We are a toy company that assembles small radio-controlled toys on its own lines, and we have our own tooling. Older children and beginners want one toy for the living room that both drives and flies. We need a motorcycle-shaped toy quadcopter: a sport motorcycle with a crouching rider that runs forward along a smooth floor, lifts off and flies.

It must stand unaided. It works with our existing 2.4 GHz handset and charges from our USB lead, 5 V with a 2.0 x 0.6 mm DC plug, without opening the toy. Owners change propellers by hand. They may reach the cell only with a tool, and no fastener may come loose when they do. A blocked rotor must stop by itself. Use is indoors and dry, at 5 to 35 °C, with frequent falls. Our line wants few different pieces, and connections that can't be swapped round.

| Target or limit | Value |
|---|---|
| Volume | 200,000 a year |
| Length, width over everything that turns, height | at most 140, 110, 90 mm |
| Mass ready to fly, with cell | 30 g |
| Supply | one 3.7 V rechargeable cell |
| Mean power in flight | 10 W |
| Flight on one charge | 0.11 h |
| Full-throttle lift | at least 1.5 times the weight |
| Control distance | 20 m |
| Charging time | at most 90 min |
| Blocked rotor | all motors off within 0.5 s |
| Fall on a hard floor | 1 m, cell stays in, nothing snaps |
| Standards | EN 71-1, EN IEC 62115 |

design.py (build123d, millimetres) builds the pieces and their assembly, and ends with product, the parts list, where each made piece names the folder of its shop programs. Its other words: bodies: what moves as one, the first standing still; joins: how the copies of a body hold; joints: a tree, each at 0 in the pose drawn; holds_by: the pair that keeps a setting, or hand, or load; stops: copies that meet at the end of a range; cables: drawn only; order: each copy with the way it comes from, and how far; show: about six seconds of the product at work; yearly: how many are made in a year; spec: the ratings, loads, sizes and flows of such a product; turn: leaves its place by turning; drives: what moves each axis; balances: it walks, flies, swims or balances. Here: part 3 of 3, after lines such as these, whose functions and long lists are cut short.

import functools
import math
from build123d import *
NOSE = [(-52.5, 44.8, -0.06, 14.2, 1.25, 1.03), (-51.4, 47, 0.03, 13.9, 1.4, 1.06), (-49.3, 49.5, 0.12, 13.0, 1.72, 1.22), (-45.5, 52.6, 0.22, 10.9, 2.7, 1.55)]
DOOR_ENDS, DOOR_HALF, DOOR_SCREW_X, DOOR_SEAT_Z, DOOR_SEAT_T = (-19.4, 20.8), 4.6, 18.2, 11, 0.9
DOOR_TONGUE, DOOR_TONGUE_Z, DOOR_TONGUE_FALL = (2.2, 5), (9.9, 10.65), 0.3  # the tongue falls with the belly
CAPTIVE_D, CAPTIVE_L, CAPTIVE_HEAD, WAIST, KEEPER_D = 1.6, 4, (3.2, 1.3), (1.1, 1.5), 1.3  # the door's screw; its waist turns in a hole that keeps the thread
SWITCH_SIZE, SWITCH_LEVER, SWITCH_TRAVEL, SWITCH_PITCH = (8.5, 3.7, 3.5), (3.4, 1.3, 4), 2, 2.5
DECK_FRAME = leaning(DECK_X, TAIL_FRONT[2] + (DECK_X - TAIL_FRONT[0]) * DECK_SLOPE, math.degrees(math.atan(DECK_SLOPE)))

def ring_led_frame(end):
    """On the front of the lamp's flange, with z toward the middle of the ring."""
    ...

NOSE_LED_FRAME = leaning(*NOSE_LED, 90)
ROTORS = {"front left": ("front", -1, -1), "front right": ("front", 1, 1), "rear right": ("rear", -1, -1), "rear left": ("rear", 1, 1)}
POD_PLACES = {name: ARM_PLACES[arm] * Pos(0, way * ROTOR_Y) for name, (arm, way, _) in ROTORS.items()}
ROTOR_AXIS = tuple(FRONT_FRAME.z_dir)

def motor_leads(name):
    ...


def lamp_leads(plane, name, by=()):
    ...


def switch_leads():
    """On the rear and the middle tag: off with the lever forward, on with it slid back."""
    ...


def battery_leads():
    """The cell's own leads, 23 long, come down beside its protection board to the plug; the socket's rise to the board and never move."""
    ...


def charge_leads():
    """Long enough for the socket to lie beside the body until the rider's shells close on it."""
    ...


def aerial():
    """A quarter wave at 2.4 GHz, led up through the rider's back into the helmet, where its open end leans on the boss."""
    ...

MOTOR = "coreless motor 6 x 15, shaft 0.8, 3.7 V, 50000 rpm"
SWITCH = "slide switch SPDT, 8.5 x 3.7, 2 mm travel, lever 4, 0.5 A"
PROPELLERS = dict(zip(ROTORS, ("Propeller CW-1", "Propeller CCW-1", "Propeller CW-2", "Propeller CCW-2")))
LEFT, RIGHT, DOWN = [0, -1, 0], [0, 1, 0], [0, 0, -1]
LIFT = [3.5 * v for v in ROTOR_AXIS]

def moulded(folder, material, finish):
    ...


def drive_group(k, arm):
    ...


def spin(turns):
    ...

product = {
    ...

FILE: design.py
    "pieces": {
        "Body right": moulded("body_right", "PP", "#26262a plastic"),
        "Body left": moulded("body_left", "PP", "#26262a plastic"),
        "Rider right": moulded("rider_right", "PP", "#26262a plastic"),
        "Rider left": moulded("rider_left", "PP", "#26262a plastic"),
        "Fairing": moulded("fairing", "PP", "#e0161c plastic"),
        "Tail cowl": moulded("tail_cowl", "PP", "#e0161c plastic"),
        "Side panel right": moulded("side_panel_right", "PP", "#e0161c plastic"),
        "Side panel left": moulded("side_panel_left", "PP", "#e0161c plastic"),
        "Arm frame": moulded("arm_frame", "PP", "#c9cbcf plastic"),
        "Pod cap": moulded("pod_cap", "PP", "#c9cbcf plastic"),
        "Propeller CW": moulded("propeller_cw", "PP", "#26262a plastic"),
        "Propeller CCW": moulded("propeller_ccw", "PP", "#26262a plastic"),
        "Skid": moulded("skid", "PA6", "#c9cbcf plastic"),
        "Battery door": moulded("battery_door", "PP", "#26262a plastic"),
        "Foam pad": {"folder": "foam_pad", "material": "foam", "finish": "black foam"},
        "Control board": {"folder": "control_board", "material": "FR4", "finish": "green"},
        "Motor can": {"bought": MOTOR, "material": "steel, nickel plated", "finish": "nickel", "grams": 1.6},
        "Motor shaft": {"bought": MOTOR, "material": "stainless steel", "finish": "steel", "grams": 0.087},
        "Battery": {"bought": "lithium polymer pouch cell 802025, 3.7 V, 0.32 Ah, 25 C, with protection board and pull tab, 27 x 20 x 8", "material": "foil pouch, lithium polymer", "finish": "silver foil", "grams": 7.7},
        "Battery socket": {"bought": "battery socket for flying leads, 2 round 1 mm pins, keyed, 9 A", "material": "PA6", "finish": "black plastic", "grams": 0.14},
        "Battery plug": {"bought": "battery plug, angled, for flying leads, 2 round 1 mm pins, keyed, 9 A", "material": "PA6", "finish": "black plastic", "grams": 0.12},
        "Charge socket": {"bought": "DC socket 2.0 x 0.6 with solder tags, 5 V 0.5 A", "material": "PA6", "finish": "black plastic", "grams": 0.17},
        "Ring LED": {"bought": "LED 4.8 mm, smoked lens, colour changing, 3 V 20 mA", "material": "epoxy", "finish": "#34343c plastic", "grams": 0.15},
        "Nose LED": {"bought": "LED 3 mm, blue, 3 V 20 mA", "material": "epoxy", "finish": "clear", "grams": 0.08},
        "Power switch": {"bought": SWITCH, "material": "zinc steel", "finish": "zinc steel", "grams": 0.24},
        "Power switch lever": {"bought": SWITCH, "material": "pom", "finish": "black plastic", "grams": 0.04},
        "Screw": {"bought": "TAPPING 1.4x4"},
        "Door screw": {"bought": "captive pan head screw M1.6 x 4, waisted", "material": "steel, zinc plated", "finish": "zinc steel", "grams": 0.12,
                       "threads": [{"male": True, "d": CAPTIVE_D, "pitch": 0.35, "from": [0, 0, -WAIST[1]], "to": [0, 0, -CAPTIVE_L]}]},
        "Door nut": {"bought": "ISO4032 M1.6"},
    },
    "bodies": {"frame": ["Body right-1"], **{f"{name} rotor": [f"Motor shaft-{k + 1}", PROPELLERS[name]] for k, name in enumerate(ROTORS)}, "slider": ["Power switch lever-1"]},
    "joins": [
        *[[f"Motor can-{k + 1}", f"Arm frame-{k // 2 + 1}", "press"] for k in range(4)],
        *[[f"Pod cap-{k + 1}", f"Arm frame-{k // 2 + 1}", "snap"] for k in range(4)],
        *[[PROPELLERS[name], f"Motor shaft-{k + 1}", "press"] for k, name in enumerate(ROTORS)],
        # The pegs of skids, side panels and rider are barbed; the pins between the rider's shells and between the body's halves are plain
        ["Body left-1", "Body right-1", "press"],
        ["Skid-1", "Body left-1", "press"], ["Skid-2", "Body right-1", "press"],
        ["Side panel left-1", "Body left-1", "press"], ["Side panel right-1", "Body right-1", "press"],
        ["Rider left-1", "Body left-1", "press"], ["Rider right-1", "Body right-1", "press"], ["Rider left-1", "Rider right-1", "press"],
        ["Control board-1", "Body right-1", "press"],  # on its barbed peg
        ["Fairing-1", "Body left-1", "snap"], ["Fairing-1", "Body right-1", "snap"],
        ["Tail cowl-1", "Body left-1", "snap"], ["Tail cowl-1", "Body right-1", "snap"],
        ["Foam pad-1", "Battery-1", "glue"],  # self-adhesive
        ["Battery plug-1", "Battery socket-1", "press"],  # contacts' friction, parted by hand
    ],
    "joints": [
        *[{"name": name, "type": "hinge", "on": "frame", "moves": f"{name} rotor", "at": tuple(POD_PLACES[name].position), "axis": ROTOR_AXIS} for name in ROTORS],
        {"name": "power", "type": "slide", "on": "frame", "moves": "slider", "at": tuple(DECK_FRAME.origin), "axis": tuple(DECK_FRAME.x_dir), "range": [0, SWITCH_TRAVEL], "holds_by": ["Power switch-1", "Power switch lever-1"]},
    ],
    "stops": [{"joint": "power", "at": end, "between": ["Power switch lever-1", "Power switch-1"]} for end in (0, SWITCH_TRAVEL)],
    # 0.7 mN m per ampere: 0.8 A lasting, and 1.5 A at the controller's limit; at 3.7 V the propeller runs at 36,000 rpm, takes 1.1 A and lifts 17 g
    "drives": [{"joint": name, "by": [f"Motor can-{k + 1}", f"Motor shaft-{k + 1}"], "rated": 0.0005, "peak": 0.001, "speed": 216000, "brake": False} for k, name in enumerate(ROTORS)],
    "balances": True,
    # Rails: VBAT, 3.7 V from the cell through plug, socket and J1, 4.4 A at full throttle and 6 A at the limit; VSW, the same behind the power switch SW1, 30 mA; +3V0 from U4, 30 mA;
    # VIN, 5 V and 0.28 A from the charge socket through J7 to the charger U6. The cell's protection board is the fuse. The handset and the USB lead are left out
    # Motors: front left Q1 and J2, front right Q2 and J3, rear right Q3 and J4, rear left Q4 and J5, each by two leads in the groove of its brace. No brakes or encoders.
    # Each motor comes with a keyed JST ACH plug, 2 A, which lies inside its socket and isn't drawn
    # A blocked motor would draw 3.5 A: U1 reads its shunt (R20 to R23) in every pulse and holds the mean to 1.5 A.
    # At any throttle, U1 stops all four when for 0.2 s a motor draws both over its lasting 0.8 A rms and over 70% of what a blocked one draws at that duty and cell voltage.
    # Lamps: nose D5, front ring D6, rear ring D7, from VBAT, switched by Q5. Sensors: inertial U3 and barometer U5 on the board's I2C. Radio: U2 and the wire aerial.
    # Stop: SW1 carries no motor current; it takes the supply from the controller U1, and the gates' pull-downs cut all four motors; the handset's stop command does the same through U1.
    # Lamps, switch, aerial and both sockets are soldered to the board on the bench, and go in with it; only the motors are plugged in afterwards.
    "cables": [
        *[lead for name in ROTORS for lead in motor_leads(name)],
        *battery_leads(), *charge_leads(), *switch_leads(), aerial(),
        *lamp_leads(NOSE_LED_FRAME, "nose lamp", [(-27, -1.2, 45.6)]), *lamp_leads(ring_led_frame(-1), "front lamp"), *lamp_leads(ring_led_frame(1), "rear lamp", [(19, -1, 43)]),
    ],

    "order": [
        {"put": ["Body right-1"]},
        {"put": ["Control board-1"], "from": LEFT, "travel": 12},
        {"put": ["Screw-5"], "from": LEFT, "travel": 12},
        {"put": ["Power switch-1", "Power switch lever-1"], "from": LEFT, "travel": 12},
        {"put": ["Ring LED-1", "Ring LED-2"], "from": LEFT, "travel": 12},
        {"put": ["Nose LED-1"], "from": LEFT, "travel": 12},
        {"put": ["Battery socket-1"], "from": LEFT, "travel": 12},
        {"put": ["Door nut-1"], "from": LEFT, "travel": 12},
        *drive_group(0, "front"), *drive_group(1, "rear"),
        {"put": ["Body left-1"], "path": [[0, -9, 0], [-v for v in LIFT], [0, -35, 0]]},
        {"put": [f"Screw-{n}" for n in range(1, 5)], "from": RIGHT, "travel": 20},
        {"put": ["Side panel left-1"], "from": LEFT, "travel": 30},
        {"put": ["Side panel right-1"], "from": RIGHT, "travel": 30},
        {"put": ["Fairing-1"], "from": [-1, 0, -NOSE[-1][2]], "travel": 45},
        {"put": ["Tail cowl-1"], "path": [tuple(DECK_FRAME.z_dir * 1.55), [6, 0, 18]]},
        {"put": ["Rider right-1"], "from": RIGHT, "travel": 35},
        {"put": ["Charge socket-1"], "from": LEFT, "travel": 25},
        {"put": ["Rider left-1"], "from": LEFT, "travel": 35},
        {"put": ["Skid-1"], "from": LEFT, "travel": 30},
        {"put": ["Skid-2"], "from": RIGHT, "travel": 30},
        *[{"put": [copy], "from": ROTOR_AXIS, "travel": 10} for copy in PROPELLERS.values()],  # with the motor backed up through the pod's open foot
        {"put": ["Battery plug-1"], "from": DOWN, "travel": 12},  # while the cell hangs outside on its leads
        {"group": "cell", "steps": [{"put": ["Battery-1"]}, {"put": ["Foam pad-1"], "from": DOWN, "travel": 5}]},
        {"put": ["@cell"], "from": DOWN, "travel": 30},
        {"put": ["Battery door-1"], "turn": {"at": [DOOR_ENDS[0], 0, DOOR_TONGUE_Z[0]], "axis": [0, 1, 0], "angle": 10}, "path": [[2.4, 0, -0.1], [0, 0, -12]]},
        {"put": ["Door screw-1"], "from": DOWN, "travel": 10},  # turned through the door's narrow hole, once, and on into the nut
    ],
    "show": [
        {"move": {"power": SWITCH_TRAVEL}, "seconds": 0.6},
        {"light": True, "seconds": 0.4},
        {"move": spin(2), "seconds": 1.5},
        {"move": spin(14), "seconds": 3.5, "steady": True},
    ],
    "spec": {"size": [125, None, 80], "grams": 30, "volts": 3.7, "watts": 10, "run_hours": 0.11, "use": "toy"},
}
